We buy for a group of state railway workshops and technical colleges, by open tender under a four-year framework.
We need a six-axis robot arm for arc welding, to replace hand welding of brackets and frames.

1. Supply 400 arms a year. This is a middle-priced product: sound, without luxury.
2. Carry 16 kg, centred up to 150 mm ahead of the tool flange and 75 mm off its axis. Reach 1,636 mm to the wrist centre.
3. Also carry a 10 kg wire feeder near the elbow. Its bracket takes two M10 screws, 30 mm apart.
4. Axis speeds, floor to tool: 200, 200, 195, 370, 310 and 610°/s.
5. Slew slightly more than one full turn, roll the forearm ±145° and bend the wrist ±115°. The flange turns without limit.
6. Repeat a position within ±0.1 mm.
7. A torch hose up to 50 mm thick must not catch on fixtures between elbow and torch.
8. Stand on our floor plates: four M20 anchors at 436 by 276 mm, and two 12 mm pins at opposite corners, 236 and 102 mm from the centre lines. Weigh at most 270 kg.
9. Tool flange with the threads and pin of ISO 9409-1-80-6-M8.
10. Run from our separate 400 V drive cabinets. Their leads end in a size 24 B heavy-duty plug and a 12-pole M23 plug.
11. Work at 5 to 40 °C in spatter, fume and grinding dust.
12. Every axis of limited travel must be stopped mechanically, even from full speed.
13. Our fitters must change any motor without parting a joint, and reset the zero positions without measuring machines.
14. Wearing parts must be standard sizes, open to more than one supplier.
15. The maker should have machining, gear cutting, sheet metal, painting and electronics assembly, with outside suppliers for castings, forgings, mouldings, printed plastics, rubber, heat treatment and plating.

## Design

**What the stretched arm asks of the drives**

I begin with the arm straight out, because that pose sizes almost everything. A shoulder offset of 260 mm, a link arm of 680 mm and a forearm of 675 mm, set 170 mm above the elbow, reach 260 + 680 + √(170² + 675²) = 1,636 mm. The flange lies 200 mm beyond the wrist centre, so the load's centre, up to 358 mm from the wrist centre, can be 1,734 mm from the shoulder.

My mass budget for the moving arm is 28 kg of link arm at 0.34 m, 45 kg of elbow at 0.78 m, 27 kg of wrist at 1.2 m and the feeder at about 0.55 m. With the load, the shoulder holds about 1,080 N m. A 10 N m motor through 145.6:1 gives 1,456 N m before losses, and I rate the axis at 1,190 N m. A counterbalance spring would relieve it, but would add a wearing part that the numbers don't demand. I leave it out.

The elbow needs about 340 N m and has 410. Wrist bend and forearm roll each carry 16 × 9.81 × √(0.35² + 0.075²) = 56 N m, plus about 10 for the wrist's own head, against 75. The flange needs 16 × 9.81 × 0.075 = 12 N m against 18.

Slewing lifts nothing, but the stretched arm has about 190 kg m² of inertia. The peak of 2,400 N m brings it to 200°/s in about 0.3 s.

**A clear way for the hose**

A hose strapped outside the forearm is cheap and easy to change, but it swings into fixtures whenever the forearm rolls. I take it through the middle. The passage is 58 mm in the elbow, forearm, wrist head and flange, and 60 mm between the arms of the swinging head.

This settles the wrist. Motors in the elbow would need two driven tubes nested round the hose, inside the forearm reducer. A motor on the bend axis would stick far out to one side. I lay two 70 mm motors across the wrist body, 66 mm above and below the hose axis. That leaves 62 mm between them for a 60 mm hose tube. Belts take the drive to the bend axis.

The bend axis has a flat strain wave reducer of 80:1 behind pulleys of 28 and 38 teeth. The flange drive goes by belt, mitre gears and a 37 to 72 spur pair to a 30:1 strain wave reducer. The reducer comes last, so it divides the play of everything before it. No cable of the arm passes the bend axis, and the flange can turn for ever if the torch hose ends in a swivel.

Forearm roll uses a 50:1 strain wave reducer with a large bore. Its motor sits 69 mm below the hose and drives through a 47 to 91 spur pair. The four wrist cables run in the 8 mm ring between the hose tube and a 76 mm liner. The thickest is 7.1 mm over its braid.

**More than one turn at the base**

Cables must also rise through the slewing axis, so a motor can't stand there. It stands 124 mm to the side and drives a hollow 36.75:1 reducer through gears of 29 and 95 teeth. The cables pass through a 61 mm bore.

A fixed stop would allow less than a turn. Instead, a bolt under the column pushes a steel slider along a rod, between two elastomer springs 140 mm long. The slider moves 59 mm each way, so the axis has 370° of travel. In a full-speed overrun the arm brings ½ × 190 × 3.49² ≈ 1,150 J, and the motor's rotor, 4 kg at 4,000 rpm, about 300 J more. The hollow gear on the slewing axis and the reducer's input sleeve add ½ × 0.022 × 125² ≈ 170 J. I estimate that a spring 100 mm long would absorb 1,250 J in 40 mm, which is 370 J too little. Squeezed by the same share, 140 mm takes 1,250 × 140 / 100 = 1,750 J in 56 mm. That is only 8% above 1,620 J, and a motor still pushing adds up to 2,400 × 0.056 / 0.246 ≈ 550 J. The rod is 502 mm long to keep the full turn; a fatter spring would meet the bolt as it sweeps past. The spring must be of a harder grade, sized from its maker's force curve, and then tested.

The shoulder has a nylon crush block on each flank of a cast lug. A block is renewed after a hard hit.

**Castings and gears**

The base, column, link arm, elbow, wrist body and swinging head are sand cast in A356. Iron has over two and a half times the density and would use up the mass limit. Die-casting tools for pieces this large make little sense at 400 a year, and weldments would need many joints round the bearing seats. Sand cores give closed boxes, and little beyond seats, pads and holes is machined.

The link arm has 13 mm walls. Taken as a box of 140 by 118 mm, it sees about 12 MPa at the shoulder's peak of 2,600 N m. The column's cheek is a closed box too, because it carries the shoulder drive off to one side.

The column is held on the slewing reducer's bearings by fourteen M10 screws on a 233 mm circle. The static tilting moment of about 1,400 N m adds 4 × 1,400 / (14 × 0.233) = 1.7 kN to the worst of them, and 4 × 1,400 / (12 × 0.14) = 3.3 kN to the worst of the twelve M12 screws that hold the reducer to the base. Both are small beside the preload, about 28 and 40 kN at class 8.8. The reducer's supplier must confirm the bearings for the dynamic moment.

Spur gears are 16MnCr5, hobbed and case-hardened. Their flanks aren't ground, so I thin each tooth by 0.08 mm at module 2 and 0.06 mm at module 1, to keep distorted pairs from binding. At the slewing gear, 0.16 mm of play on a 95 mm radius, divided by 36.75, is 0.05 mrad. That makes about 0.08 mm across the full band at the wrist centre.

**Cables that twist**

The base loop is 1,400 mm long. Clamped at mid travel it twists 185 / 1.4 = 132° a metre. The wrist cables have a harder life, at up to about 300° a metre by estimate. All cables have spatter-proof sheaths, and the moving bundles from base to elbow run in closed sleeves. The loops at the first three axes bend about as tightly as their cables like, so I treat the harness as a wearing part. The cable maker must confirm these bends and twists before release, or the loops must grow.

**Building it and opening it again**

The slewing reducer is bolted under the column, and both are lowered onto the base. The shoulder drive, link arm, elbow, forearm drive and wrist body follow. The hose tube goes in from behind, then the head, the belts and the harness.

Each motor comes out by its own way. The forearm motor leaves through the rear of the elbow, and its 49 mm pinion passes the 50 mm motor pilot. The wrist motors come out once cover, pulley and straps are off.

Axes one to five have threaded cartridges, in which a gauge's feeler finds a notch on the next link. The flange has a slot for a blade.

**Check against the tender**

- Volume: the processes suit 400 a year. Maker: met, as only the outside trades you list are called on. Price: not costed; quotes must come before release.
- Reach: met, at 1,636 mm. Load: the joint torques hold 16 kg by calculation; the slewing bearings are to be confirmed. The shoulder keeps about a tenth in hand with the 10 kg feeder on its two M10 threads, but the masses are budgeted and must be checked.
- Speeds: met on motor speed. The tightest is the flange: 610 / 6 × 58.38 = 5,935 rpm, plus 52 rpm while the wrist bends, of 6,000.
- Travel: met, with 370° of slew, ±165° of roll, ±130° of bend and an endless flange.
- Repeatability: to be tested.
- Hose: a 50 mm hose has a 58 mm passage inside the arm. At 115° of wrist bend it must turn on a radius of about 75 mm, and whether it bears that is to be tested. Its supplier must first state its least radius; if that is larger, the head must be lengthened.
- Floor plate and mass: met, with anchors at 436 by 276 mm, pins at 236 and 102 mm, and 247 of 270 kg.
- Tool flange: threads and pin met. The hose passage takes the place of the standard's centring recess, so a torch mount must centre by other means.
- Supply and plugs: met, with 400 V motors and sockets of size 24 B and 12-pole M23.
- Heat, spatter and dust: to be tested.
- Mechanical stops: missed. Slew and shoulder have stops meant for full speed. By estimate a slew spring takes 1,750 J against 1,620 J, with the share of rotors and gears, but must take about 2,170 J if the motor still pushes. The shoulder, with its rotor, brings about 1,170 J to a 21 cm³ block, whose nylon, yielding at about 70 MPa, would be squashed by four fifths. So both fall short, and are to be tested once changed. The small buffers of elbow and wrist bend, and the pin that stops forearm roll, take only slow overruns. At full speed those axes rely on software limits and brakes. They need larger catalogue buffers, sized for full speed with the share of rotors and input gears, and the roll needs them on lugs outside the barrel, because its 9 mm groove has no room. This may use up spare travel, and the fit must still be checked, above all in the elbow's 36 mm gap beside the link arm. The shoulder's blocks must be enlarged likewise, and the slew springs must be of the harder grade.
- Motor change and zeroing: met, with the oil let out first at axes two to four, and the arm propped while a motor that holds it up is off.
- Wearing parts: met for the HTD 5M belts and ISO 15 ball bearings. Thin lip seals such as 100x108x5 are uncommon, so a second supplier is to be found. Missed for the harness, the cable saddle, the crush blocks and the hose tube's bush, which are made for this arm, and for the motors and reducers, whose bolt circles and input parts are made to order. Motors and reducers must move to catalogue bolt circles and input parts, which changes their seats in the castings and the gears and pulleys that drive them. The reducers of roll and flange can't, as catalogue ones of their size lack the bore for hose and cables. For these two and for the harness, saddle, blocks and bush I ask the buyer: will drawings open to any maker do instead of standard sizes?

I haven't yet put these changes into the model that follows. The stops on axes one to five, the catalogue motors and reducers, the quotes, the cable maker's word and the buyer's answer all hold up its release.

design.py (build123d, millimetres) builds the pieces and their assembly, and ends with product, the parts list, where each made piece names the folder of its shop programs. Its other words: bodies: what moves as one, the first standing still; joins: how the copies of a body hold; joints: a tree, each at 0 in the pose drawn; stops: copies that meet at the end of a range; couples: gears, screws, belts and cables; order: each copy with the way it comes from, and how far; show: about six seconds of the product at work; stands: false if it is held, hung or bolted down; mounted: what a wall, door or bench holds; yearly: how many are made in a year; spec: the ratings, loads, sizes and flows of such a product; drives: what moves each axis; tools: tool points with their payload; harnesses: wires and cables with their ends, holds and runs, cut to length; tolerances: datums, sizes and fits that matter, by piece. Part 1 of 5:

FILE: design.py
"""Six-axis hollow-wrist welding robot: 16 kg payload, 1636 mm reach."""

import functools
from collections import namedtuple
from math import acos, asin, atan2, cos, degrees, hypot, pi, radians, sin, sqrt, tan

from build123d import *


# ---------------------------------------------------------------- axes
SHOULDER_OFFSET, SHOULDER_HEIGHT = 260, 675
LINK_LENGTH = 680
ELBOW_OFFSET, FOREARM_LENGTH = 170, 675
FLANGE_DISTANCE = 200
HOSE_BORE = 58
A1_RANGE, A2_RANGE, A3_RANGE = (-95, 275), (-65, 125), (-210, 64)
A4_RANGE, A5_RANGE = (-165, 165), (-220, 40)

# Round pieces are drawn about z, at their station along the joint's axis; these frames lay that z along y or x.
UPRIGHT = Plane.XY
ACROSS = Plane((0, 0, 0), x_dir=(1, 0, 0), z_dir=(0, 1, 0))
ALONG = Plane.YZ
FOREARM = Plane((0, 0, ELBOW_OFFSET), x_dir=(0, 1, 0), z_dir=(1, 0, 0))

# ---------------------------------------------------------------- holes and screws
PITCH = {3: 0.5, 4: 0.7, 5: 0.8, 6: 1, 8: 1.25, 10: 1.5, 12: 1.75, 24: 3}
GLAND_PITCH, OIL_PLUG_PITCH, DRAIN_PLUG_PITCH = 1.5, 1, 1.5  # M20 of EN 60423, M10 and M16 of DIN 906 and DIN 908
CLEARANCE = {3: 3.4, 4: 4.5, 5: 5.5, 6: 6.6, 8: 9, 10: 11, 12: 13.5, 20: 22}
CAP_HEAD = {3: (5.5, 2.5), 4: (7, 3), 5: (8.5, 4), 6: (10, 5), 8: (13, 6), 10: (16, 8), 12: (18, 10)}  # ISO 4762: head, key
KEY = {10: (3, 1.4), 12: (4, 1.8), 14: (5, 2.3), 19: (6, 2.8), 28: (8, 3.3)}  # DIN 6885: width, depth in the hub
WASHER = {8: (8.4, 15, 1.6), 10: (10.5, 18, 1.6), 12: (13, 20, 2)}  # ISO 7092
LEAD_IN, DRAFT = 0.5, 1.2
SLIP, MILLED_SLIP, DOWEL_SLIP, PRESS, BEARING_PRESS, DOWEL_PRESS, DOWEL_END_PLAY = 0.04, 0.15, 0.03, 0.04, 0.01, 0.02, 0.2

Holes = namedtuple("Holes", "kind d spots mouth end frame through pitch", defaults=[0])
# outside, inside: station, diameter, station, diameter ... station; cones: where the outside falls off to lead a seal's lip on, and how far; flares: where the bore opens for a cable
Turned = namedtuple("Turned", "outside inside cones flares", defaults=[(), {}, {}])
Gear = namedtuple("Gear", "module teeth start end")
# Each tooth is thinned by so much for its module, so that a pair runs free with 0.16 (0.22) of runout from the quench and error of its centres. The reducer behind it divides this play.
THINNING = {1: 0.06, 2: 0.08}
Strip = namedtuple("Strip", "path width thickness radius", defaults=[6, 10])  # path: corners of the underside, in x and z
Motor = namedtuple("Motor", "size corner length flange rim pilot pilot_height circle screw shaft shaft_length")
# The head of a dowel points back along the joint's axis. Where no anvil reaches behind the reducer, the pin has a thinner shank, which is pressed into the casting up to the shoulder;
# the floor of the reducer's hole keeps it there.
Dowel = namedtuple("Dowel", "d length spot shank", defaults=[0])


def polar(radius, angle, centre=(0, 0)):
    return (centre[0] + radius * cos(radians(angle)), centre[1] + radius * sin(radians(angle)))


def ring(circle, count, start=0, centre=(0, 0), omit=()):
    return [polar(circle / 2, start + 360 * k / count, centre) for k in range(count) if k not in omit]


def corners(width, height, centre=(0, 0)):
    return [(centre[0] + i * width / 2, centre[1] + j * height / 2) for i, j in ((1, 1), (-1, 1), (-1, -1), (1, -1))]


def row(count, pitch):
    return [(0, pitch * (k - (count - 1) / 2)) for k in range(count)]


def both_sides(half):
    """An outline from its right half."""
    return [*half, *[(-x, y) for x, y in half[::-1] if x]]


def seen(*points):
    """Places given in x and z, as spots of the frame ACROSS."""
    return [(x, -z) for x, z in points]


def tapped(size, spots, mouth, end, frame=UPRIGHT, through=False, pitch=None):
    return Holes("tap", size, spots, mouth, end, frame, through, pitch or PITCH[size])


def cleared(size, spots, mouth, end, frame=UPRIGHT):
    return Holes("drill", CLEARANCE[size], spots, mouth, end, frame, True)


def drilled(d, spots, mouth, end, frame=UPRIGHT, through=True):
    return Holes("drill", d, spots, mouth, end, frame, through)


def notched(spots, face, way, frame=UPRIGHT):
    """The conical notch that the feeler of a mastering gauge drops into."""
    return Holes("notch", 5, spots, face, face + way * 2.5, frame, False)


def dowelled(dowel, face, way, frame=UPRIGHT):
    if dowel.shank and way < 0:
        return counterbored(dowel.d, [dowel.spot], face, face - dowel.length / 2 - DOWEL_END_PLAY, frame)
    return reamed(dowel.shank or dowel.d, [dowel.spot], face, face + way * (dowel.length / 2 + 1), frame)


def reamed(d, spots, mouth, end, frame=UPRIGHT, through=False):
    return Holes("ream", d, spots, mouth, end, frame, through)


def counterbored(d, spots, mouth, end, frame=UPRIGHT):
    return Holes("flat", d, spots, mouth, end, frame, False)


def countersunk(size, spots, mouth, end, frame=UPRIGHT):
    return Holes("sink", size, spots, mouth, end, frame, True)


# ---------------------------------------------------------------- motors
MAIN_MOTOR = Motor(155, 40, 190, 18, 208, 130, 3.5, 186, 10, 28, 50)
ELBOW_MOTOR = Motor(100, 30, 180, 12, 134, 95, 3, 115, 8, 19, 40)
ROLL_MOTOR = Motor(60, 17, 135, 8, 80, 50, 3, 70, 4, 14, 30)
WRIST_MOTOR = Motor(70, 15, 152, 10, 90, 60, 2.5, 75, 5, 14, 30)
# Power and resolver sockets, in the motor's frame: diameter, plug diameter, the way out, the two mouths
SOCKETS = {
    "A1": (26, 23, (1, 0, 0), [(14, -96, -122), (14, -96, -156)]),
    "A2": (26, 23, (1, 0, 0), [(22, 96, -66), (22, 96, -100)]),
    "A3": (26, 23, (1, 0, 0), [(22, 69, -135), (22, 69, -166)]),
    "A4": (18, 12, (1, 0, 0), [(12, -4, -146), (12, 16, -146)]),
    "wrist": (24, 12, (0, 0, 1), [(67, 15, -122), (67, -15, -122)]),
}
INPUT_GEAR_SCREW = 11
MOTOR_O_RING, A1_O_RING, CENTRE_O_RING, A2_O_RING, A3_O_RING = (136, 2), (205, 2), (78, 2), (188, 1.5), (137, 1.5)
DRAIN_O_RING, A4_O_RING, ROLL_O_RING, A6_O_RING = (10, 2), (141, 1.5), (52, 1.5), (111, 1.5)
# Mastering gauges: a sprung feeler in an M8 cartridge finds a notch on the other link at these angles
FEELER_D, FEELER_BORE, A1_MASTERING = 5, 6.8, 90

DRUM_D, DRUM_WALL, DRUM_TOP = 430, 13, 394
FOOT_QUARTER = [(130, 240), (148, 238), (180, 224), (218, 200), (267, 125)]
PAD_HEIGHT, FOOT_EDGE, FOOT_TOP, FOOT_TAPER = 6, 24, 46, 0.8
FOOT_RISE = [(218, 24), (148, 40)]
FOOT_RIB, FOOT_RIB_Y, FOOT_RIB_WIDTH = [(190, 20), (267, 20), (267, 37), (254, 46), (190, 46)], 78, 16
CORNER_PAD = [(170, 138), (203, 86), (240, 86), (252, 104), (252, 135), (228, 172), (188, 172)]
MIDDLE_PAD = [(-60, 204), (60, 204), (60, 222), (25, 235), (-25, 235), (-60, 222)]
ANCHORS, ANCHOR_SEAT, ANCHOR_POCKET, ANCHOR_SEAT_D, FLOOR_PINS = corners(436, 276), 28, 31, 40, [(236, 102), (-236, -102)]
DECK_UNDER, DECK_WEB, DECK_SEAT, DECK_TOP, DECK_BOSS_D = 300, 310, 322, 326, 220
DECK_RIB = [(105, 312), (105, 304), (204, 262), (204, 312)]
PORT_WIDTH, PORT_BOTTOM, PORT_TOP, PORT_FACE, PORT_RIM = 454, 119, 278, -240, 16
PORT_PLAN, PORT_ROOM = [(227, -190), (173, -108)], [(211, -192), (157, -110)]
GLIDE_SEAT, GLIDE_TABS, GLIDE_SCREWS = 8, (470, 130), corners(444, 100)  # the A1 cable loop lies coiled on a sheet that closes the drum
DRUM_BOSS, DRUM_BOSS_D, DRUM_BOSS_TOP = (-72, -205), 31, 372
DRAIN_PORT, DRAIN_Z, DRAIN_PIPE_D = (70, 0), 311, 28
STOP_RADIUS, STOP_BOLT = 246, (36, 15, 24, 20)  # the bolt: across flats, head, thread, length
STOP_ROD_Y, STOP_ROD_Z, STOP_ROD_D, STOP_BUFFER = 252, 347, 30, (65, 140)
STOP_EAR, STOP_EAR_WIDTH, STOP_GUIDE_Y, STOP_SHELF, STOP_WALL = 219, 32, 218.5, (280, 302), (185, 205)
SLIDER_LENGTH, SLIDER_WIDTH, SLIDER_FINGER, SLIDER_TOP = 40, 64, 20, 47
STOP_EAR_END, STOP_EAR_BACK, STOP_EAR_TOP = STOP_EAR + STOP_EAR_WIDTH, STOP_ROD_Y + SLIDER_WIDTH / 2, STOP_ROD_Z + SLIDER_WIDTH / 2
STOP_EAR_BORE = STOP_ROD_D + MILLED_SLIP  # each ear is bored from its own side, so the rod has room
# A circlip DIN 471 (groove, outside, thickness) is sunk in each ear, and takes the drag of the slider on the rod
ROD_CIRCLIP, ROD_CIRCLIP_SEAT, ROD_CIRCLIP_SEAT_D, ROD_CIRCLIP_PLAY = (28.6, 36, 1.5), STOP_EAR_END - 5, 42, 0.4
SLIDER_TRAVEL = STOP_EAR - STOP_BUFFER[1] - SLIDER_LENGTH / 2

A1_CARRIER_D, A1_PILOT_D, A1_FLANGE, A1_SEAT, CENTRE_SEAT, TUBE_D = 170, 199, 348, 370, 408, 68
A1_CASE_BOLTS, A1_CARRIER_BOLTS, CENTRE_GEAR_BOLTS = ring(233, 14), ring(140, 12, 15), ring(101, 6)
A1_PINION, A1_WHEEL = Gear(2, 29, 404, 426), Gear(2, 95, 405, 425)
A1_MOTOR_Y = A1_PINION.module * (A1_PINION.teeth + A1_WHEEL.teeth) / 2
GEAR_ROOM_TOP, PINION_ROOM_D, PINION_ROOM_FLOOR, WELL_FLOOR, WELL_BOSS_D, SCREW_BOSS_D = 428, 68, 401, 454, 116, 30
CENTRE_BEARING, A1_SEAL, A1_SEAL_Z, WELL_BORE = (80, 100, 10), (75, 90, 8), 440, 80
CENTRE_JOURNAL, A1_DOWEL = CENTRE_BEARING[0] + BEARING_PRESS, Dowel(12, 28, (-70, 0))  # 61816: shaft k5, housing H7
CABLE_TUBE = Turned((DECK_UNDER - 4, 74, DECK_UNDER, TUBE_D + 2 * PRESS, DECK_SEAT, TUBE_D - 1, 436), (DECK_UNDER - 4, 61, 436))
CENTRE_GEAR = Turned((405, 194, 425, 85, GEAR_ROOM_TOP, CENTRE_JOURNAL, 438, A1_SEAL[0], 450), (405, 116, CENTRE_SEAT, 69, 450), {450: 1.5})
A1_PINION_BLANK = Turned((404, 62, 426, 52, 446), (404, MAIN_MOTOR.shaft, 446))

# ---------------------------------------------------------------- connector box (drawn on the interface plate: y is the height)
SHEET, SHEET_CORNER = 4, 2
BOX_WIDTH, BOX_BOTTOM, BOX_TOP, BOX_DEPTH, BOX_WALL = 272, 30, 308, 71, 5
BOX_MIDDLE, PORT_MIDDLE = (0, (BOX_BOTTOM + BOX_TOP) / 2), (0, (PORT_BOTTOM + PORT_TOP) / 2)
LID_SIZE, LID_MIDDLE, LID_LAP = (228, 165), (0, 195), 18
GASKET, REBATE_DEPTH, REBATE_WIDTH, REBATE_CORNER = 3, 2, 6, 10  # the lid lands on metal and squeezes the foam by a third
LID_SCREWS = corners(LID_SIZE[0] - LID_LAP, LID_SIZE[1] - LID_LAP, LID_MIDDLE)
BOX_SCREWS = corners(BOX_WIDTH - 22, BOX_TOP - BOX_BOTTOM - 22, BOX_MIDDLE)
PORT_SCREWS = corners(PORT_WIDTH - 20, PORT_TOP - PORT_BOTTOM - 20, PORT_MIDDLE)
BOX_PLUG_PITCH, BOX_PLUG_Z, BOX_PLUG_SEAT, BOX_PLUG_WALL = 44, 36, BOX_TOP - 2.5, 9
BOX_INSIDE = both_sides([(BOX_WIDTH / 2 - BOX_WALL, y) for y in (BOX_BOTTOM + BOX_WALL, BOX_TOP - BOX_PLUG_WALL)])
BOX_WINDOW = corners(LID_SIZE[0] - 2 * LID_LAP, LID_SIZE[1] - 2 * LID_LAP, LID_MIDDLE)
BOX_REBATE = corners(*[size - 2 * (LID_LAP - REBATE_WIDTH) for size in LID_SIZE], LID_MIDDLE)
POWER_SOCKET_X, DATA_SOCKET_AT, EARTH_BOLT_AT = -177, (190, 241), (158, 240)
POWER_INSERT, POWER_FLANGE = (POWER_SOCKET_X, 203.5, -16), 6
POWER_SOCKET_SCREWS, POWER_CUTOUT = corners(32, 130, POWER_INSERT), corners(35, 112, POWER_INSERT)  # housing size 24 B of EN 175301-801
GROMMET_AT, GROMMET_HOLE, GROMMET_BORE = (0, 158), 40, 19
BOARD_SIZE, BOARD_AT, BOARD_LIFT, BOARD_THICKNESS = (170, 96), (0, 244), 10, 1.6
BOARD_SCREWS, BOARD_HOLE = [(x, y) for x in (-80, 0, 80) for y in (-43, 43)], 3.2
RESOLVER_HEADERS, DATA_HEADER = [(27 * (k - 2.5), -34) for k in range(6)], (72, -2)

# ---------------------------------------------------------------- column and A2
PLATE_D, PLATE_UNDER, PLATE_TOP, COLUMN_HUB_D, GEAR_DOME_D = 538, 397, 409, 260, 226
TUB_R, TUB_WALL, TUB_STRETCH = 145, 12, 100
CHEEK_R, CHEEK_FACE, CHEEK_BACK, CHEEK_FOOT_BACK, SKIRT_TOP, SKIRT_FLARE = 132, -100, -5, 40, 505, 14
COLUMN_BACK = [(-145, 494), (-30, 550), (-8, 562), (20, 587), (53, 617), (74, 647), (168, 774)]
TUB_FAR_EDGE = [(-150, 545), (20, 545), (110, 500), (150, 500)]
COLUMN_FRONT = [(392, 598), (204, 409)]
CHEEK_PLAN = [(74, -125), (89, -101.5), (218, -100.5), (260, -100), (392, -100)]
# The cheek is a closed box: its cored room, its face and back walls, and the window for the core
CHEEK_ROOM, CHEEK_WALL, CHEEK_WINDOW = [(114, 423), (198, 423), (321, 546), (260, 541), (195, 556), (143, 606), (132, 640), (114, 640)], 14, ((150, 545), (158, 527), 40)
PLATE_CONE = [(0, 378), (130, 378), (196, 393), (196, 397), (0, 397)]  # the plate thickens toward its hub
CHEEK_RIBS, CHEEK_RIB_WIDTH, CHEEK_RIB_FACE = [((105, 511), (132, 560)), ((191, 453), (223, 508))], 16, -128
CHEEK_RIB_POINT = [(96, 482), (114, 513), (106, 526), (96, 521)]
# Pads on the plate: x from, x to, y from, y to, top
PLATE_PADS = [(-270, -222, -60, 60, 418), (-218, -163, -22, 22, 482), (-172, -138, -22, 22, 479), (-146, -92, -218, -178, 424), (-62, -23, -254, -224, 417), (-67, -25, -242, -212, 424), (68, 131, -228, -190, 424)]
GAUGE_PLINTH, GAUGE_PLINTH_TOP, GAUGE_BLOCK_TOE = [(-225, -75), (-225, -125), (-212, -140), (-188, -140), (-157, -172), (-146, -172), (-146, -75)], 427, (-187, -112)
GAUGE_BLOCK, GAUGE_BLOCK_TOP, A1_GAUGE = [(-179, -124.5), (-155, -162), (-109, -162), (-109, -88), (-150, -88)], 454, (-147, -148)
LIFTING_EYES, LIFTING_BOSS = [(-119, -198), (100, -209), (135, 212), (-165, 165)], (40, 424)  # for four eyebolts DIN 580 M12, whose rings sweep 54
BRACKET_PAD = (144, 190, 136, 184, 414)
A2_PILOT_D, A2_OUTPUT_D, A2_SEAT, A2_CASE_BACK, A2_MOTOR_SEAT, A2_RECESS_D = 186, 150, -72, -50, -18, 234
A2_CASE_BOLTS, A2_OUTPUT_BOLTS, A2_SEAL, A2_SEAL_Y = ring(204, 12), ring(112, 12, 15), (45, 62, 8), -41
A2_MOTOR_FLANGE = Turned((A2_CASE_BACK, 224, A2_MOTOR_SEAT), (A2_CASE_BACK, A2_PILOT_D, A2_SEAL_Y, 62, -33, 52, -22, MAIN_MOTOR.pilot, A2_MOTOR_SEAT))
A2_GAUGE, A2_GAUGE_LUG, A2_GAUGE_SEAT, A2_DOWEL = polar(152, 115), 22, -95, Dowel(12, 28, (40, 0))
# The A2 stop is a lug on the lip of the cheek, with a crush block on each flank: its angle, and the angle from there to a block's face.
A2_STOP_ANGLE, A2_STOP_SPREAD, A2_STOP_RADII, A2_STOP_FACE, A2_LIP = 60, 29, (78, 110), -117, -89
A2_LUG_WIDTH, A2_LUG_HEEL, A2_LUG_END, A2_BUFFER, A2_BUFFER_SCREW = 28, 10, 129, 18, (102, 30)

# ---------------------------------------------------------------- link arm
LINK_INNER, LINK_SEAT, LINK_WALL = -120, -124, 13
LINK_HUB_R, LINK_TOP_R = 91, 80
# Along the arm: station, outer face, half width of that face
LINK_ROWS = [(-92, -180, 98), (15, -190, 91), (81, -219, 76), (139, -233, 70), (173, -238, 67), (435, -238, 59), (496, -235, 57), (554, -230, 58), (603, -212, 67), (645, -188, 81), (761, -178, 86)]
LINK_BEVEL = 2  # the edges fall 2 in 1
LINK_ROOM, CORE_WINDOWS, CORE_WINDOW_D = (84, 612), seen((0, 195), (0, 480)), 55
LINK_ROOM_SIDE = [(-120, 80), (-160, 80), (-240, 150), (-240, 564), (-160, 616), (-120, 616)]
LINK_PADS, LINK_PAD_SIZE, LINK_PAD_FACE, LINK_PAD_PITCH = (190, 520), (58, 32), -242, 30
LOWER_DISH, LOWER_DISH_FLOOR = [(0, -78), (45, -64), (68, -25), (68, 22), (45, 61), (0, 75)], -174
DISH_SILL, DISH_SILL_ANGLES = [(83, -176), (94, -178.5)], (-132, -48)  # two steps in the rim under the lower dish: radius, face
UPPER_DISH, UPPER_DISH_FLOOR = [(0, -62), (34, -54), (52, -34), (61, 8), (43, 49), (0, 66)], -171
LOWER_RAMP, UPPER_RAMP = (20, 131, 64), (LINK_LENGTH - 25, LINK_LENGTH - 96, 46)  # from, to, half width
STOP_PAD_R, STOP_PAD_ANGLES, STOP_PAD_FACE, STOP_PAD_ENDS, STOP_PAD_END_FACE = 110, (-47, 4), -152, [(-46, -36), (-7, 3)], -158
STOP_TEETH, STOP_TOOTH_FACE, GATE_FLAT = (-47, -35), -103, 88
ELBOW_LUG, ELBOW_LUG_FACE = [(-4, -110), (37, -110), (48, -134), (-9, -140)], -96
EDGE_PAD = corners(14, 24, (-88, 112))
TOP_LUG, TOP_LUG_FACE = [(13, 76), (9, 90), (4, 94)], -134
CAP_BORE, CAP_LEDGE, CAP_SPIGOT, CAP_SLIT, CAP_THICKNESS, HUB_POCKET_D = 40, 16, 22, 16, 3, 56
CAP_SEATS, CAP_SEAT_DEPTH, CAP_LIFT, CAP_FLATS, CAP_RIB = (132, 112), 1.5, 1, 34, (2.2, 1)
CAP_NOTCH = (10, 4)
CAP_SLIT_SIDE = [(CAP_SLIT / 2, 0), (CAP_SLIT / 2 + 0.4, -CAP_SPIGOT)]
LINK_CLAMP_Z = 285

# ---------------------------------------------------------------- elbow housing and A3
ELBOW_HUB_R, ELBOW_RING_R, ELBOW_HALF, ELBOW_WALL, ELBOW_FRONT, ELBOW_CHEST = 105, 98, 84, 9, 143, 122
ELBOW_BACK = [(143, 272), (110, 271), (78, 264), (37, 246), (-12, 207), (-61, 151), (-91, 102), (-102, 50), (-103, 0)]
ELBOW_CREASE = [(143, 228), (113, 227), (85, 221), (52, 208), (15, 184), (-20, 151), (-43, 116), (-60, 65), (-66, 0)]
ELBOW_CHIN = (ELBOW_CHEST - 4, ELBOW_FRONT, -48, 48, 22, 100)
REAR_LUG, REAR_LUG_HALF = [(-95, 51), (-180, 48), (-189, 38), (-189, 21), (-168, -3), (-144, -27), (-120, -43), (-85, -58)], 9
REAR_LUG_PAD, REAR_LUG_PAD_FACE = corners(53, 20, (-148, 29.5)), -14
FEEDER_PAD, FEEDER_PAD_FACE, FEEDER_BOLTS = corners(56, 30, (-146, 28)), 26, [(-161, 28), (-131, 28)]  # for the wire feeder
A3_PILOT_D, A3_OUTPUT_D, A3_FLANGE, A3_SEAT, A3_POCKET, A3_MOTOR_SEAT, A3_OPENING_D = 136, 118, -108, -92, -58, -34, 150
A3_CASE_BOLTS, A3_OUTPUT_BOLTS, A3_SEAL, A3_SEAT_D = ring(148, 16, 11.25), ring(84, 10), (32, 47, 7), 2 * LINK_TOP_R + 1
A3_BUFFER, A3_BUFFER_R, A3_BUFFER_Y, A3_EAR_ANGLE = (30, 12), 126, -102, 50
A3_EARS = [[(100, 0), (149, 0), (149, 20), (126, 22), (100, 22)], [polar(100, A3_EAR_ANGLE), polar(148, A3_EAR_ANGLE), (101, 101), (105, 84), (117, 54), (100, 44)]]
EAR_RIB, EAR_GUSSET, EAR_GUSSET_FACE, CHIN_BLOCK = (92, A3_BUFFER_R), [(94, 101), (104, 119), (122, 123), (121, 56), (108, 56)], -88, corners(22, 42, (130, 42))
A3_GAUGE, EAR_BOSS, RING_PADS, RING_BOSS, RING_PAD_FACE = (0, 86.5), (16, (111, 107)), [(63, 67), (83, 97), (173, 187)], (12, polar(95, -18)), -93
A3_DOWEL, A3_OIL_ANGLES, A3_OIL_Y = Dowel(8, 20, polar(51, 18)), (-18, 180), -57
ENTRY_AT, ENTRY_WINDOW_D, ENTRY_FRAME, ENTRY_BORES, ENTRY_SCREW_PITCH = (52, ELBOW_OFFSET), 44, (74, 54, 17), row(4, 10), 60  # for the four wrist cables
ENTRY_SCREWS, WRIST_CABLES, BRAID = ring(ENTRY_SCREW_PITCH, 2, 0, ENTRY_AT), (6.5, 6), 0.6
ROLL_GROMMET_AT, ROLL_GROMMET_D, ROLL_CABLES = (-3, 107), 44, (7.2, 6)
HOSE_MOUTH_D, ELBOW_MOUTH_D, HOSE_WEB = 72, 128, (0, 14, -48, 48, 133, 215)
# The torch hose has a tube of its own through the forearm, which turns with the wrist; the wrist's cables run round it
HOSE_TUBE_D, HOSE_TUBE_LENGTH, HOSE_TUBE_PLAY, HOSE_BUSH_D = 60, 484, 1.5, 66
HOSE_BUSH = Turned((-3, 71, 0, HOSE_BUSH_D + 2 * PRESS, HOSE_WEB[1], HOSE_BUSH_D + 0.8, 16, HOSE_BUSH_D - 0.5, 19), (-3, HOSE_BORE, 0, HOSE_TUBE_D + 0.7, 10, HOSE_TUBE_D + 2.5, 19), {16: 0.65})  # its bead snaps out behind the web
BUSH_FINGERS, BUSH_SLIT, BUSH_SLIT_ROOT = 12, 5, 3

# ---------------------------------------------------------------- barrel and A4 (stations from A3)
BARREL_D, BARREL_SEAM, BARREL_END = 202, 195, 277
A4_PILOT_D, A4_CASE_D, A4_CASE_FRONT, A4_OUTPUT_FACE, A4_SCREW_SEAT, GEAR_CASE_SEAT = 140, 190, 250, 282, 262, 167
A4_PINION, A4_WHEEL = Gear(1, 47, 158, 171), Gear(1, 91, 159, 172)
A4_MOTOR_DROP = A4_PINION.module * (A4_PINION.teeth + A4_WHEEL.teeth) / 2
A4_CASE_BOLTS, A4_OUTPUT_BOLTS, GEAR_CASE_BOLTS = ring(178, 12, 15), ring(110, 12, 15), ring(160, 12, omit=(0, 3, 6, 9))
A4_SEAL, LINER_SEAL, LINER_SEAL_X, A4_HUB_D, A4_SPIGOT_D = (140, 160, 10), (80, 95, 8), 266, 86, 132
LINER_D, LINER_BORE, LINER_FROM, GEAR_CASE_FLOOR = 80, 76, 145, 157
A4_SLEEVE_D, A4_SLEEVE_END = 92, LINER_SEAL_X - 2  # the reducer's hollow input shaft
A4_DOWEL, A4_GAUGE, A4_OIL_PLUGS = Dowel(8, 20, (55, 0), 6), polar(96, 24), ((0, 163), (90, 172))  # plugs: angle, station
# A pin in the wrist's flange runs in a groove of the barrel ring, whose ends stop A4 before it wrings the wrist's cables
A4_STOP_R, A4_STOP_ANGLE, A4_STOP_PIN, A4_STOP_SEAT = 88, A4_RANGE[1] + 2, (8, 24), 17
A4_GROOVE_WIDTH, A4_GROOVE_DEPTH = 9, 9  # its floor is level with the heads of the case screws
GEAR_CASE = Turned((ELBOW_FRONT - 4, ELBOW_MOUTH_D - SLIP, ELBOW_FRONT, BARREL_D, BARREL_SEAM), (ELBOW_FRONT - 4, LINER_BORE, LINER_FROM, LINER_D, GEAR_CASE_FLOOR, A4_PILOT_D, BARREL_SEAM), flares={ELBOW_FRONT - 4: 2})
BARREL_RING = Turned((BARREL_SEAM + 0.5, BARREL_D, BARREL_END), (BARREL_SEAM + 0.5, A4_CASE_D, A4_CASE_FRONT, 148, BARREL_END - 11, A4_SEAL[1], BARREL_END))
LINER = Turned((LINER_FROM, LINER_D + 2 * PRESS, 281), (LINER_FROM, LINER_BORE, 281), {281: 1.25})
A4_WHEEL_BLANK = Turned((159, 93, 172, A4_HUB_D + PRESS, 182), (159, LINER_D + 1.5, 182))
A4_PINION_BLANK = Turned((147, 28, A4_PINION.start, 49, A4_PINION.end), (147, ROLL_MOTOR.shaft, A4_PINION.end))

# ---------------------------------------------------------------- wrist and A5 (from the wrist centre)
WRIST_BACK, WRIST_FLANGE, WRIST_FLANGE_D = -397, -373, 210
WRIST_SEAT, WRIST_SEAT_D = WRIST_FLANGE - 1, 134  # the spot face under the washers of the A4 output screws
WRIST_BORE = 88  # wider than the liner, so that its edges clear the cables
WRIST_TUBE, WRIST_WALL = [(-373, 101), (-230, 101), (-198, 99), (-166, 94), (-166, 90), (-156, 90)], 9
TUBE_CREASE, TUBE_STEP_D, WALL_PAD = [(-234, -35), (-219, -48), (-208, -66), (-201, -85), (-199, -104), (-234, -104)], 195, corners(24, 18, (-240, 67))
FORK_INNER, FORK_OUTER, MOTOR_WALL, FORK_SHOULDER = 70, 86, 76, 52
WRIST_MOTOR_AT, MOTOR_POCKET_END, MOTOR_POCKET_EDGE = (-323, 66), -230, 27
BELT_SLACKEN, BELT_TAKE_UP, STRAP_WIDTH, STRAP_THICKNESS = 3, 2, 11.5, 3
COVER_OUTLINE = [(-373, 102), (-335, 102), (-288, 101), (-227, 96), (-178, 88), (-120, 78), (-44, 72), (5, 66), (42, 51), (66, 0), (47, -47), (0, -67), (-53, -60), (-105, -44), (-166, -29), (-227, -20), (-288, -18), (-338, -17), (-364, -3), (-379, 24), (-387, 70), (-385, 93)]
COVER_FACE, COVER_WALL, COVER_EDGE, COVER_SEAT, COVER_LEDGE = 120, 4, 3, 112, 1.5
COVER_SCREWS, COVER_WELL_D = [(-356, 50), (-213, 50), (-71, 9)], 18
COVER_RELIEF, COVER_RELIEF_DEPTH = 14, 9
COVER_PANEL, COVER_PANEL_DEPTH = corners(180, 37, (-234, 18.5)), 1.5
COVER_TAIL, COVER_TAIL_SLOPE = ((-358, 98), (-327, -12)), 7
COVER_NOSE, COVER_NOSE_R, COVER_NOSE_DROP = (95, -26), 100, 9
GAUGE_LUG, A5_GAUGE = [(58, -19), (92, -14), (100, -8), (100, 8), (92, 14), (58, 19)], (83, 0)
ZERO_MARK = (A5_GAUGE, (104, 0), 5)
A5_BUFFER, A5_BUFFER_ANGLE, A5_BUFFER_AT = (15, 6), 48.5, (188, 73)  # along the swung head, and beside it
A5_PILOT_D, A5_OUTPUT_D, A5_OUTPUT_FACE, A5_FLANGE, A5_SCREW_SEAT, A5_SCREW_POCKET = 98, 80, -62, -92, -40, 61
A5_CASE_BOLTS, A5_OUTPUT_BOLTS, INPUT_SHAFT_D = ring(110, 10), ring(44, 8, 22.5), 12
A5_DOWEL, A5_BEARING, A5_FLOAT = Dowel(6, 16, (32, 0), 4), (80, 100, 10), 1  # 61816: shaft k5, and it floats in an H7 seat
A5_JOURNAL = A5_BEARING[0] + BEARING_PRESS
# The guide of the hose tube stands on two lugs in the wrist. Two keepers clamp the four cables on its upper ear, and a twin clamp those of A6 on the lower
GUIDE_LUG, GUIDE_THICKNESS, GUIDE_RING, GUIDE_SOCKET = (-226, -210, -30, 10, 42, 95), 8, (68, 44), (HOSE_TUBE_D + 0.6, 22)
GUIDE_HALF, GUIDE_SCREW, TWIN_CLAMP_Z = [(15, 15), (15, 71), (-15, 71), (-29, 60), (-29, 15)], (-22, 52), 53
CATCH_HOLE, CATCH_EDGE, CATCH_DEPTH, CATCH_FINGER = 6, 16, 0.7, (12, 30)
TWIN_CLAMP, TWIN_CLAMP_BORE, TWIN_CLAMP_GRIP = (36, 27, 20), 6, 23  # DIN 3015-3: length, height, pitch of the bores
KEEPER_SIZE, KEEPER_HEIGHT, KEEPER_SEAT, KEEPER_GROOVES, KEEPER_WASHER = (24, 34), 10, 22, row(2, -20), (6.6, 22, 2)
# Where they leave the barrel the cables slide through the four eyes of a saddle, which keeps them apart and off the motors and lets them twist
SADDLE_X, SADDLE_SIZE, SADDLE_SPAN, SADDLE_SCREWS = -318, (24, 57), (16, 52, MOTOR_WALL - 4), row(2, 46)
SADDLE_NUT, SADDLE_NUT_SEAT, SADDLE_EYE, CABLE_R, CABLE_ANGLES = (7, 3.2), 62, (11, 7), (HOSE_TUBE_D + LINER_BORE) / 4, (36, 12, -12, -36)  # an eye: waist, length
BELT_PITCH, BELT_WIDTH, BELT_FROM, BELT_BACK, PULLEY_END = 5, 9, 100, 1.7, 111  # HTD 5M
PULLEY_HUB, PULLEY_SEAT, PULLEY_WASHER, PULLEY_KEY = 97.5, PULLEY_END - 2, (4.3, 14, 1.5), (99, 107)
SMALL_TEETH, LARGE_TEETH = 28, 38
GROOVE_DEPTH, GROOVE_ROOT_R, GROOVE_FLANK, GROOVE_TIP_R = 2.16, 1.56, 7, 0.48  # pulley groove HTD 5M
SMALL_PULLEY_D, LARGE_PULLEY_D = (round(n * BELT_PITCH / pi - 1.14, 2) for n in (SMALL_TEETH, LARGE_TEETH))
MOTOR_PULLEY = Turned((87, 28, 97, 48, 99, SMALL_PULLEY_D, PULLEY_END - 1), (87, WRIST_MOTOR.shaft, PULLEY_END - 1))
A5_PULLEY, A6_PULLEY = (Turned((PULLEY_HUB, 17, 98.5, d, 109.5, rim, PULLEY_END), (PULLEY_HUB, INPUT_SHAFT_D, PULLEY_SEAT, 18, PULLEY_END)) for d, rim in ((LARGE_PULLEY_D, 64), (SMALL_PULLEY_D, 48)))

# ---------------------------------------------------------------- swing housing and A6
SWING_R, SWING_INNER, SWING_WEB, SWING_OUTER, SWING_RIB = 52, 30, 42, 68, (55, 37)
RIB_FOOT, RIB_FOOT_TOP = [(37, 50), (37, 59), (27.5, 66), (18.5, 71)], -134
HEAD_D, HEAD_BACK, HEAD_SHOULDER, HEAD_FACE, A6_FLANGE, RETAINER_FACE = 134, -116, 21, -166, -170, -195
HEAD_PLUGS, HEAD_PLUG_BOSS_D = ring(92, 2), 22
# The reducer is the last stage of A6, so it divides the play of belt, mitres and spur pair by its ratio
A6_PINION, A6_WHEEL = Gear(1, 37, -137, -128), Gear(1, 72, -138, -128.5)  # the wheel reaches 1 lower, so the pinion clears the hub under it
NECK_Y = A6_PINION.module * (A6_PINION.teeth + A6_WHEEL.teeth) / 2
A6_PILOT_D, A6_PILOT_FLOOR, A6_NOSE_D, A6_OUTPUT_D, A6_OUTPUT_FACE, A6_HUB_D = 110, -142, 106, 92, -188, 68
RING_ROOM_D, RING_ROOM_FLOOR, A6_POCKET_D, A6_POCKET_Y, A6_POCKET_END, A6_BULGE = 104, -127, 52, 49.5, -151, (61, -123)
SLEEVE_SEAL, SLEEVE_SEAL_Z, SLEEVE_END = (62, 74, 6), -120, -119
BEVEL_ROOM_D, NECK_BORE, NECK_BORE_END, NECK_CAP_Z = 55, 20, -114, 46
UPPER_BEARING, UPPER_BEARING_Z, LOWER_BEARING, LOWER_BEARING_Z, NECK_CIRCLIP = (10, 22, 6), -36.5, (10, 19, 5), -126, (23, 1)
NECK_CIRCLIP_Z = UPPER_BEARING_Z + UPPER_BEARING[2]
MITRE_MODULE, MITRE_TEETH, MITRE_FACE, MITRE_MOUNT, MITRE_BORE, MITRE_HUB_D, MITRE_THINNING = 1, 25, 5.3, 23, 10, 20, 0.08
MITRE_SCREW, MITRE_KEY, MITRE_SHIM, MITRE_SPACER = 19, (13.5, 21.5), (10, 14, 0.5), (10, 13, 7)
PINION_KEY, PINION_CLIP = (127.5, 135.5), (8, 16, 1)
INNER_BEARING, INNER_BEARING_Y, OUTER_BEARING, OUTER_BEARING_Y, MITRE_SEAL = (10, 26, 8), 78, (12, 24, 6), 91.5, (15, 22, 5)
MITRE_END_PLAY = 0.15  # the trunnion's land is shorter than the shaft's collar, so the pulley screw cannot brace the two bearings
TRUNNION_BOLTS, TRUNNION_FACE = ring(66, 6), 88
FLANGE_BOLTS, FLANGE_SCREW_SEAT, A6_DOWEL = [polar(36, a + b) for a in (60, 120, 240, 300) for b in (-10, 10)], -194, Dowel(5, 10, (-37, 0))
RETAINER_RECESSES, RETAINER_BOLTS, RETAINER_SEAT, RECESS_WIDTH = ring(132, 10, 90), ring(122, 10, 90, omit=[0]), -179, 20
ZERO_SLOT_ANGLE, ZERO_SLOT, ZERO_SLOT_R = 72, (3, 1.5), 46  # a blade drops through flange and retainer at the zero of A6
TOOL_BOLTS, TOOL_PIN, A6_SEAL = ring(80, 6, 30), (40, 0), (100, 108, 5)  # threads and pin of ISO 9409-1-80-6-M8; the hose bore takes the place of its recess
TRUNNION = Turned((65, BEVEL_ROOM_D - SLIP, SWING_OUTER, A5_JOURNAL, FORK_OUTER, 85, TRUNNION_FACE, 36, PULLEY_HUB), (65, 40, 77, INNER_BEARING[1], 86, MITRE_SEAL[1], OUTER_BEARING_Y - MITRE_END_PLAY, OUTER_BEARING[1], PULLEY_HUB))
MITRE_SHAFT = Turned((65, MITRE_BORE - 0.02, 77.8, INNER_BEARING[0] + BEARING_PRESS, 86, MITRE_SEAL[0], OUTER_BEARING_Y, OUTER_BEARING[0] + BEARING_PRESS, 97.3, INPUT_SHAFT_D - 0.02, PULLEY_SEAT - 0.5), (), {OUTER_BEARING_Y: 0.75})
NECK_SHAFT = Turned((-139.5, MITRE_BORE - 0.02, -125.8, LOWER_BEARING[0] + BEARING_PRESS, -121, 13, -117, 12.5, UPPER_BEARING_Z, UPPER_BEARING[0] + BEARING_PRESS, -30.7, MITRE_BORE - 0.02, -10))
A6_PINION_BLANK = Turned((-137, 39, -128, 15, LOWER_BEARING_Z - 0.5), (-137, MITRE_BORE, LOWER_BEARING_Z - 0.5))
A6_WHEEL_BLANK = Turned((-146, A6_HUB_D + PRESS, A6_WHEEL.start, 74, A6_WHEEL.end), (-146, SLEEVE_SEAL[0] + 1.5, A6_WHEEL.end))
RETAINER = Turned((RETAINER_FACE, HEAD_D, A6_FLANGE), (RETAINER_FACE, A6_SEAL[1], -190, A6_NOSE_D, A6_FLANGE))
TOOL_FLANGE = Turned((-FLANGE_DISTANCE, A6_SEAL[0], -186), (-FLANGE_DISTANCE, HOSE_BORE, A6_OUTPUT_FACE, A6_OUTPUT_D, -186), {-186: 2})

# ---------------------------------------------------------------- cable brackets and clamps
LARGE_CLAMP, SMALL_CLAMP = (28, 59, 42, 40), (23, 50, 36, 33)  # DIN 3015: bore, length, height, screw pitch
CLAMP_WIDTH, CLAMP_GRIP = 30, 29
BASE_BRACKET = Strip([(86, 0), (130, 0), (130, 128)], 60)
WELL_BRACKET = Strip([(-100, 0), (-55, 0), (-LARGE_CLAMP[2] / 2, 34), (-LARGE_CLAMP[2] / 2, 78)], 58)
SHOULDER_BRACKET = Strip([(-48, 0), (0, 0), (0, 236)], 44)
LINK_BRACKET = Strip([(-62, 0), (-SMALL_CLAMP[2] / 2, 0), (-SMALL_CLAMP[2] / 2, 272)], 60)
ELBOW_BRACKET = Strip([(-121, 0), (-86, 0), (-86, 64), (-46, 64)], 56)
BASE_CLAMP_Z, WELL_CLAMP_Z = 220, 514
SHOULDER_CLAMP, SHOULDER_CLAMP_RISE = (167, 202.5, 620), 33
LINK_CLAMP_Y, LINK_BRACKET_SEAT = 130, -117
ELBOW_CLAMP, ELBOW_CLAMP_RISE, ELBOW_PAD = (62, 175, 24), 17, 87
BASE_EARTH, LINK_EARTH, LUG_THICKNESS = (0, 119), (0, 195), 1


# ---------------------------------------------------------------- hole tables
def motor_bolts(motor, centre=(0, 0)):
    return ring(motor.circle, 4, 45, centre)


def key_top(shaft):
    return shaft / 2 + KEY[shaft][1] - 0.2


def set_screw_hole(size, station, outside, bore):
    return tapped(size, [(0, station)], outside / 2, key_top(bore) if bore in KEY else bore / 2 - 1, ALONG, True)


def spoke(angle, frame=UPRIGHT):
    """A frame whose z points outward at this angle; its y is the station."""
    return Plane(frame.location * Rot(0, 0, angle) * ALONG.location)


def beside_stop(*spots):
    """Places along and behind the face of an A2 crush block, on one flank of the lug and back along the other."""
    return [polar(aside, A2_STOP_ANGLE + i * (A2_STOP_SPREAD - 90), polar(along, A2_STOP_ANGLE + i * A2_STOP_SPREAD)) for i in (1, -1) for along, aside in spots[::i]]


def crush_length(radius):
    """From the face of a crush block to the flank of the lug."""
    return radius * tan(radians(A2_STOP_SPREAD)) - A2_LUG_WIDTH / 2 / cos(radians(A2_STOP_SPREAD))

SHOULDER = Plane((SHOULDER_OFFSET, 0, SHOULDER_HEIGHT), x_dir=(1, 0, 0), z_dir=(0, 1, 0))
BASE_HOLES = {
    "anchor": cleared(20, ANCHORS, 0, FOOT_TOP),
    "anchor seat": counterbored(ANCHOR_SEAT_D, ANCHORS, FOOT_TOP + 1, ANCHOR_SEAT),
    "floor pin": reamed(12, FLOOR_PINS, 0, 16),
    "glide sheet": tapped(5, GLIDE_SCREWS, GLIDE_SEAT, GLIDE_SEAT + 14),
    "carrier": cleared(12, A1_CARRIER_BOLTS, DECK_SEAT, DECK_UNDER),
    "dowel": dowelled(A1_DOWEL, DECK_SEAT, -1),
    "notch": notched([polar(hypot(*A1_GAUGE), degrees(atan2(*A1_GAUGE[::-1])) + A1_MASTERING)], DRUM_TOP, -1),
    "drain port": drilled(8, [DRAIN_PORT], DECK_SEAT, DRAIN_Z, through=False),
    "drain": drilled(14.5, [(0, DRAIN_Z)], DRUM_D / 2, DRAIN_PORT[0] - 5, ALONG, False),
    "drain plug": tapped(16, [(0, DRAIN_Z)], DRUM_D / 2, DRUM_D / 2 - 14, ALONG, pitch=DRAIN_PLUG_PITCH),
    "bracket": tapped(6, [(-14, -100), (14, -100)], DECK_TOP, DECK_UNDER, through=True),
    "interface plate": tapped(5, seen(*PORT_SCREWS), PORT_FACE, PORT_FACE + 14, ACROSS),
    "socket screw": counterbored(6, seen(*POWER_SOCKET_SCREWS[:2]), PORT_FACE, PORT_FACE + 3, ACROSS),
    "box screw": counterbored(12, seen(*BOX_SCREWS[2:]), PORT_FACE, PORT_FACE + 7, ACROSS),
    "right ear": counterbored(STOP_EAR_BORE, [(STOP_ROD_Y, STOP_ROD_Z)], ROD_CIRCLIP_SEAT, STOP_EAR - 1, ALONG),
    "left ear": counterbored(STOP_EAR_BORE, [(STOP_ROD_Y, STOP_ROD_Z)], -ROD_CIRCLIP_SEAT, 1 - STOP_EAR, ALONG),
    "right circlip": counterbored(ROD_CIRCLIP_SEAT_D, [(STOP_ROD_Y, STOP_ROD_Z)], STOP_EAR_END, ROD_CIRCLIP_SEAT, ALONG),
    "left circlip": counterbored(ROD_CIRCLIP_SEAT_D, [(STOP_ROD_Y, STOP_ROD_Z)], -STOP_EAR_END, -ROD_CIRCLIP_SEAT, ALONG),
    "rod screw": tapped(6, [(STOP_EAR + STOP_EAR_WIDTH / 2, STOP_ROD_Y)], STOP_EAR_TOP, STOP_ROD_Z + STOP_ROD_D / 2 - 2, through=True),
}
COLUMN_HOLES = {
    "A1 case": tapped(10, A1_CASE_BOLTS, A1_SEAT, A1_SEAT + 21),
    "stop bolt": tapped(STOP_BOLT[2], [(-STOP_RADIUS, 0)], PLATE_UNDER, PLATE_PADS[0][4], through=True),
    "A1 motor": tapped(10, motor_bolts(MAIN_MOTOR, (0, A1_MOTOR_Y)), WELL_FLOOR, WELL_FLOOR - 15),
    "well bracket": tapped(6, [(-86, -14), (-86, 14)], WELL_FLOOR, WELL_FLOOR - 14),
    "shoulder bracket": tapped(6, [(SHOULDER_CLAMP[0] + x, 152) for x in (-11, 11)], BRACKET_PAD[4], PLATE_UNDER, through=True),
    "A1 gauge": tapped(8, [A1_GAUGE], GAUGE_BLOCK_TOP, GAUGE_BLOCK_TOP - 11),
    "A1 feeler": drilled(FEELER_BORE, [A1_GAUGE], PLATE_UNDER, GAUGE_BLOCK_TOP - 11),
    "oil plug": tapped(10, [(0, -80), (-50, -62)], WELL_FLOOR, GEAR_ROOM_TOP, UPRIGHT, True, OIL_PLUG_PITCH),
    "lifting eye": tapped(12, LIFTING_EYES, PLATE_UNDER, LIFTING_BOSS[1], through=True),
    "eye seat": counterbored(32, LIFTING_EYES, LIFTING_BOSS[1], LIFTING_BOSS[1] - 1.5),
    "A2 case": tapped(10, A2_CASE_BOLTS, A2_SEAT, A2_SEAT - 19, SHOULDER),
    "A2 buffer": tapped(4, seen(*beside_stop(A2_BUFFER_SCREW)), CHEEK_FACE, CHEEK_FACE + 14, SHOULDER),
    "A2 gauge": tapped(8, seen(A2_GAUGE), A2_STOP_FACE, A2_GAUGE_SEAT, SHOULDER, True),
    "A2 gauge seat": counterbored(A2_GAUGE_LUG + 4, seen(A2_GAUGE), A2_GAUGE_SEAT + 2, A2_GAUGE_SEAT, SHOULDER),
}
UPPER_HUB = Plane((0, 0, LINK_LENGTH), x_dir=(1, 0, 0), z_dir=(0, 1, 0))
LINK_HOLES = {
    "A2 output": cleared(12, A2_OUTPUT_BOLTS, LINK_SEAT, LOWER_DISH_FLOOR, ACROSS),
    "A2 head": counterbored(21, A2_OUTPUT_BOLTS, LOWER_DISH_FLOOR, LOWER_DISH_FLOOR + 16, ACROSS),
    "A2 dowel": dowelled(A2_DOWEL, LINK_SEAT, -1, ACROSS),
    "A2 notch": notched(seen(A2_GAUGE), LINK_INNER, -1, ACROSS),
    "A3 output": cleared(10, A3_OUTPUT_BOLTS, LINK_SEAT, UPPER_DISH_FLOOR, UPPER_HUB),
    "A3 head": counterbored(19, A3_OUTPUT_BOLTS, UPPER_DISH_FLOOR, UPPER_DISH_FLOOR + 13.5, UPPER_HUB),
    "A3 dowel": dowelled(A3_DOWEL, LINK_SEAT, -1, UPPER_HUB),
    "A3 gauge": tapped(8, seen(A3_GAUGE), LINK_INNER, TOP_LUG_FACE, UPPER_HUB, True),
    "pad": tapped(8, seen(*[(i * LINK_PAD_PITCH / 2, z) for z in LINK_PADS for i in (-1, 1)]), LINK_PAD_FACE, LINK_PAD_FACE + 24, ACROSS, True),
    "bracket": tapped(6, seen((-46, LINK_CLAMP_Z - 18), (-46, LINK_CLAMP_Z + 18)), LINK_BRACKET_SEAT, LINK_INNER - LINK_WALL, ACROSS, True),
}
UPPER_EAR = Plane((0, 0, 0), x_dir=(cos(radians(A3_EAR_ANGLE)), 0, sin(radians(A3_EAR_ANGLE))), z_dir=(-sin(radians(A3_EAR_ANGLE)), 0, cos(radians(A3_EAR_ANGLE))))
ELBOW_HOLES = {
    "A3 case": tapped(6, A3_CASE_BOLTS, A3_SEAT, A3_SEAT + 16, ACROSS),
    "A3 motor": tapped(8, motor_bolts(ELBOW_MOTOR), A3_MOTOR_SEAT, A3_MOTOR_SEAT - 15, ACROSS),
    **{f"oil plug {k}": tapped(10, [(0, A3_OIL_Y)], ELBOW_HUB_R, ELBOW_HUB_R - 14, spoke(-angle, ACROSS), pitch=OIL_PLUG_PITCH) for k, angle in enumerate(A3_OIL_ANGLES, 1)},
    **{f"oil way {k}": drilled(9, [(0, A3_OIL_Y)], ELBOW_HUB_R, A3_PILOT_D / 2 - 10, spoke(-angle, ACROSS), False) for k, angle in enumerate(A3_OIL_ANGLES, 1)},
    "boss face": counterbored(20, seen(A3_GAUGE), A3_SEAT - 4, A3_SEAT, ACROSS),
    "notch": notched(seen(A3_GAUGE), A3_SEAT, 1, ACROSS),
    "gear case": tapped(8, GEAR_CASE_BOLTS, ELBOW_FRONT, ELBOW_FRONT - 18, FOREARM),
    "lower buffer": tapped(8, [(A3_BUFFER_R, A3_BUFFER_Y)], 0, 12),
    "upper buffer": tapped(8, [(A3_BUFFER_R, A3_BUFFER_Y)], 0, -12, UPPER_EAR),
    "bracket": tapped(6, seen((110, ELBOW_CLAMP[2] - 12), (110, ELBOW_CLAMP[2] + 12)), ELBOW_PAD, ELBOW_PAD - 14, ACROSS),
    "entry frame": tapped(5, seen(*ENTRY_SCREWS), ELBOW_PAD, ELBOW_HALF - ELBOW_WALL, ACROSS, True),
    "feeder": tapped(10, seen(*FEEDER_BOLTS), FEEDER_PAD_FACE, FEEDER_PAD_FACE - 22, ACROSS),
}
# The faces that carry the two A5 buffers
A5_BUFFER_SEATS = [Plane(Rot(turn, 0, 0) * Rot(0, A5_BUFFER_ANGLE, 0) * Pos(-A5_BUFFER_AT[0], 0, -A5_BUFFER_AT[1])) for turn in (0, 180)]
GUIDE_SCREWS, TWIN_CLAMP_SCREWS = [GUIDE_SCREW, (-GUIDE_SCREW[0], -GUIDE_SCREW[1])], row(2, 2 * TWIN_CLAMP_Z)
GUIDE_HOLES = {"screw": cleared(5, GUIDE_SCREWS, GUIDE_THICKNESS, 0), "twin clamp": cleared(6, TWIN_CLAMP_SCREWS, KEEPER_SEAT, 0)}
HOSE_TUBE_HOLES = {"catch": drilled(CATCH_HOLE, [(0, HOSE_TUBE_LENGTH - CATCH_EDGE)], HOSE_TUBE_D / 2, HOSE_BORE / 2 - 1, ALONG)}
WRIST_HOLES = {
    "A4 output": cleared(8, A4_OUTPUT_BOLTS, A4_OUTPUT_FACE - FOREARM_LENGTH, WRIST_SEAT, ALONG),
    "A4 dowel": dowelled(A4_DOWEL, A4_OUTPUT_FACE - FOREARM_LENGTH, 1, ALONG),
    "A4 stop pin": reamed(A4_STOP_PIN[0], [(A4_STOP_R, 0)], WRIST_BACK, WRIST_BACK + A4_STOP_SEAT, ALONG),
    "A4 gauge": tapped(8, [A4_GAUGE], WRIST_BACK, WRIST_FLANGE, ALONG, True),
    "guide": tapped(5, GUIDE_SCREWS, GUIDE_LUG[1], GUIDE_LUG[0], ALONG, True),
    "twin clamp": tapped(6, TWIN_CLAMP_SCREWS, GUIDE_LUG[1], GUIDE_LUG[0], ALONG, True),
    "saddle": cleared(4, [(SADDLE_X, z) for _, z in SADDLE_SCREWS], FORK_OUTER, SADDLE_SPAN[1], ACROSS),
    "saddle head": counterbored(10, [(SADDLE_X, z) for _, z in SADDLE_SCREWS], FORK_OUTER, FORK_OUTER - 5, ACROSS),
    "A5 case": tapped(5, A5_CASE_BOLTS, -FORK_OUTER, -FORK_INNER, ACROSS, True),
    "near cover": tapped(5, seen(*COVER_SCREWS), -FORK_OUTER, -FORK_INNER, ACROSS, True),
    "far cover": tapped(5, COVER_SCREWS, FORK_OUTER, FORK_INNER, ACROSS, True),
    "gauge": tapped(8, seen(A5_GAUGE), -FORK_OUTER, -FORK_INNER, ACROSS, True),
    "upper buffer": tapped(4, [(0, 0)], 0, -8, A5_BUFFER_SEATS[0]),
    "lower buffer": tapped(4, [(0, 0)], 0, -8, A5_BUFFER_SEATS[1]),
}
COVER_HOLES = {"screw": cleared(5, COVER_SCREWS, FORK_OUTER, COVER_FACE), "well": counterbored(COVER_WELL_D, COVER_SCREWS, COVER_FACE, COVER_SEAT)}
STRAP_SCREWS = [(x, 0) for x, _ in motor_bolts(WRIST_MOTOR)[:2]]
COVER_RELIEF_ENDS = [(x + slide, y - 1) for (x, y), slide in zip(motor_bolts(WRIST_MOTOR, WRIST_MOTOR_AT), (BELT_SLACKEN, -BELT_TAKE_UP))]
SWING_HOLES = {
    "A5 output": cleared(8, A5_OUTPUT_BOLTS, A5_OUTPUT_FACE, -SWING_INNER, ACROSS),
    "A5 head": counterbored(A5_SCREW_POCKET, [(0, 0)], -SWING_INNER, A5_SCREW_SEAT, ACROSS),
    "trunnion": tapped(4, TRUNNION_BOLTS, SWING_OUTER, SWING_OUTER - 11.5, ACROSS),
    "A5 dowel": dowelled(A5_DOWEL, A5_OUTPUT_FACE, 1, ACROSS),
    "notch": notched(seen((0, -A5_GAUGE[0])), -SWING_OUTER, 1, ACROSS),
    "upper bearing": counterbored(UPPER_BEARING[1], [(0, NECK_Y)], SWING_R, UPPER_BEARING_Z),
    "neck": counterbored(NECK_BORE, [(0, NECK_Y)], UPPER_BEARING_Z, NECK_BORE_END),
    "lower bearing": reamed(LOWER_BEARING[1], [(0, NECK_Y)], NECK_BORE_END, RING_ROOM_FLOOR, through=True),
    "oil plug": tapped(10, HEAD_PLUGS, RING_ROOM_FLOOR, HEAD_BACK, UPRIGHT, True, OIL_PLUG_PITCH),
    "retainer": tapped(5, RETAINER_BOLTS, HEAD_FACE, HEAD_FACE + 14),
}
CENTRE_GEAR_HOLES = {"screw": cleared(6, CENTRE_GEAR_BOLTS, 425, CENTRE_SEAT), "head": counterbored(11, CENTRE_GEAR_BOLTS, 425, 418)}
A1_PINION_HOLES = {"set screw": set_screw_hole(6, 437, A1_PINION_BLANK.outside[3], MAIN_MOTOR.shaft)}
A2_FLANGE_HOLES = {
    "case": cleared(10, A2_CASE_BOLTS, A2_MOTOR_SEAT, A2_CASE_BACK),
    "motor": tapped(10, motor_bolts(MAIN_MOTOR), A2_MOTOR_SEAT, A2_MOTOR_SEAT - 14.5),
    "oil plug": tapped(10, ring(172, 2, 90), A2_MOTOR_SEAT, A2_SEAL_Y, UPRIGHT, True, OIL_PLUG_PITCH),
}
GEAR_CASE_HOLES = {
    "housing": cleared(8, GEAR_CASE_BOLTS, BARREL_SEAM, ELBOW_FRONT),
    "head": counterbored(14, GEAR_CASE_BOLTS, BARREL_SEAM, GEAR_CASE_SEAT),
    "reducer": tapped(6, A4_CASE_BOLTS, BARREL_SEAM, BARREL_SEAM - 15),
    "motor": tapped(4, motor_bolts(ROLL_MOTOR, (0, -A4_MOTOR_DROP)), ELBOW_FRONT, ELBOW_FRONT + 10),
    **{f"oil plug {k}": tapped(10, [(0, x)], BARREL_D / 2, BARREL_D / 2 - 12, spoke(angle), pitch=OIL_PLUG_PITCH) for k, (angle, x) in enumerate(A4_OIL_PLUGS, 1)},
    **{f"oil way {k}": drilled(9, [(0, x)], BARREL_D / 2, A4_PILOT_D / 2 - 1, spoke(angle)) for k, (angle, x) in enumerate(A4_OIL_PLUGS, 1)},
}
BARREL_RING_HOLES = {"screw": cleared(6, A4_CASE_BOLTS, BARREL_END, A4_CASE_FRONT), "head": counterbored(11, A4_CASE_BOLTS, BARREL_END, A4_SCREW_SEAT), "notch": notched([A4_GAUGE], BARREL_END, -1)}
A4_PINION_HOLES = {"set screw": set_screw_hole(4, 152, 28, ROLL_MOTOR.shaft)}
MOTOR_PULLEY_HOLES = {"set screw": set_screw_hole(4, 92, 28, WRIST_MOTOR.shaft)}
TRUNNION_HOLES = {"screw": cleared(4, TRUNNION_BOLTS, TRUNNION_FACE, SWING_OUTER)}
RETAINER_HOLES = {"screw": cleared(5, RETAINER_BOLTS, RETAINER_SEAT, A6_FLANGE)}
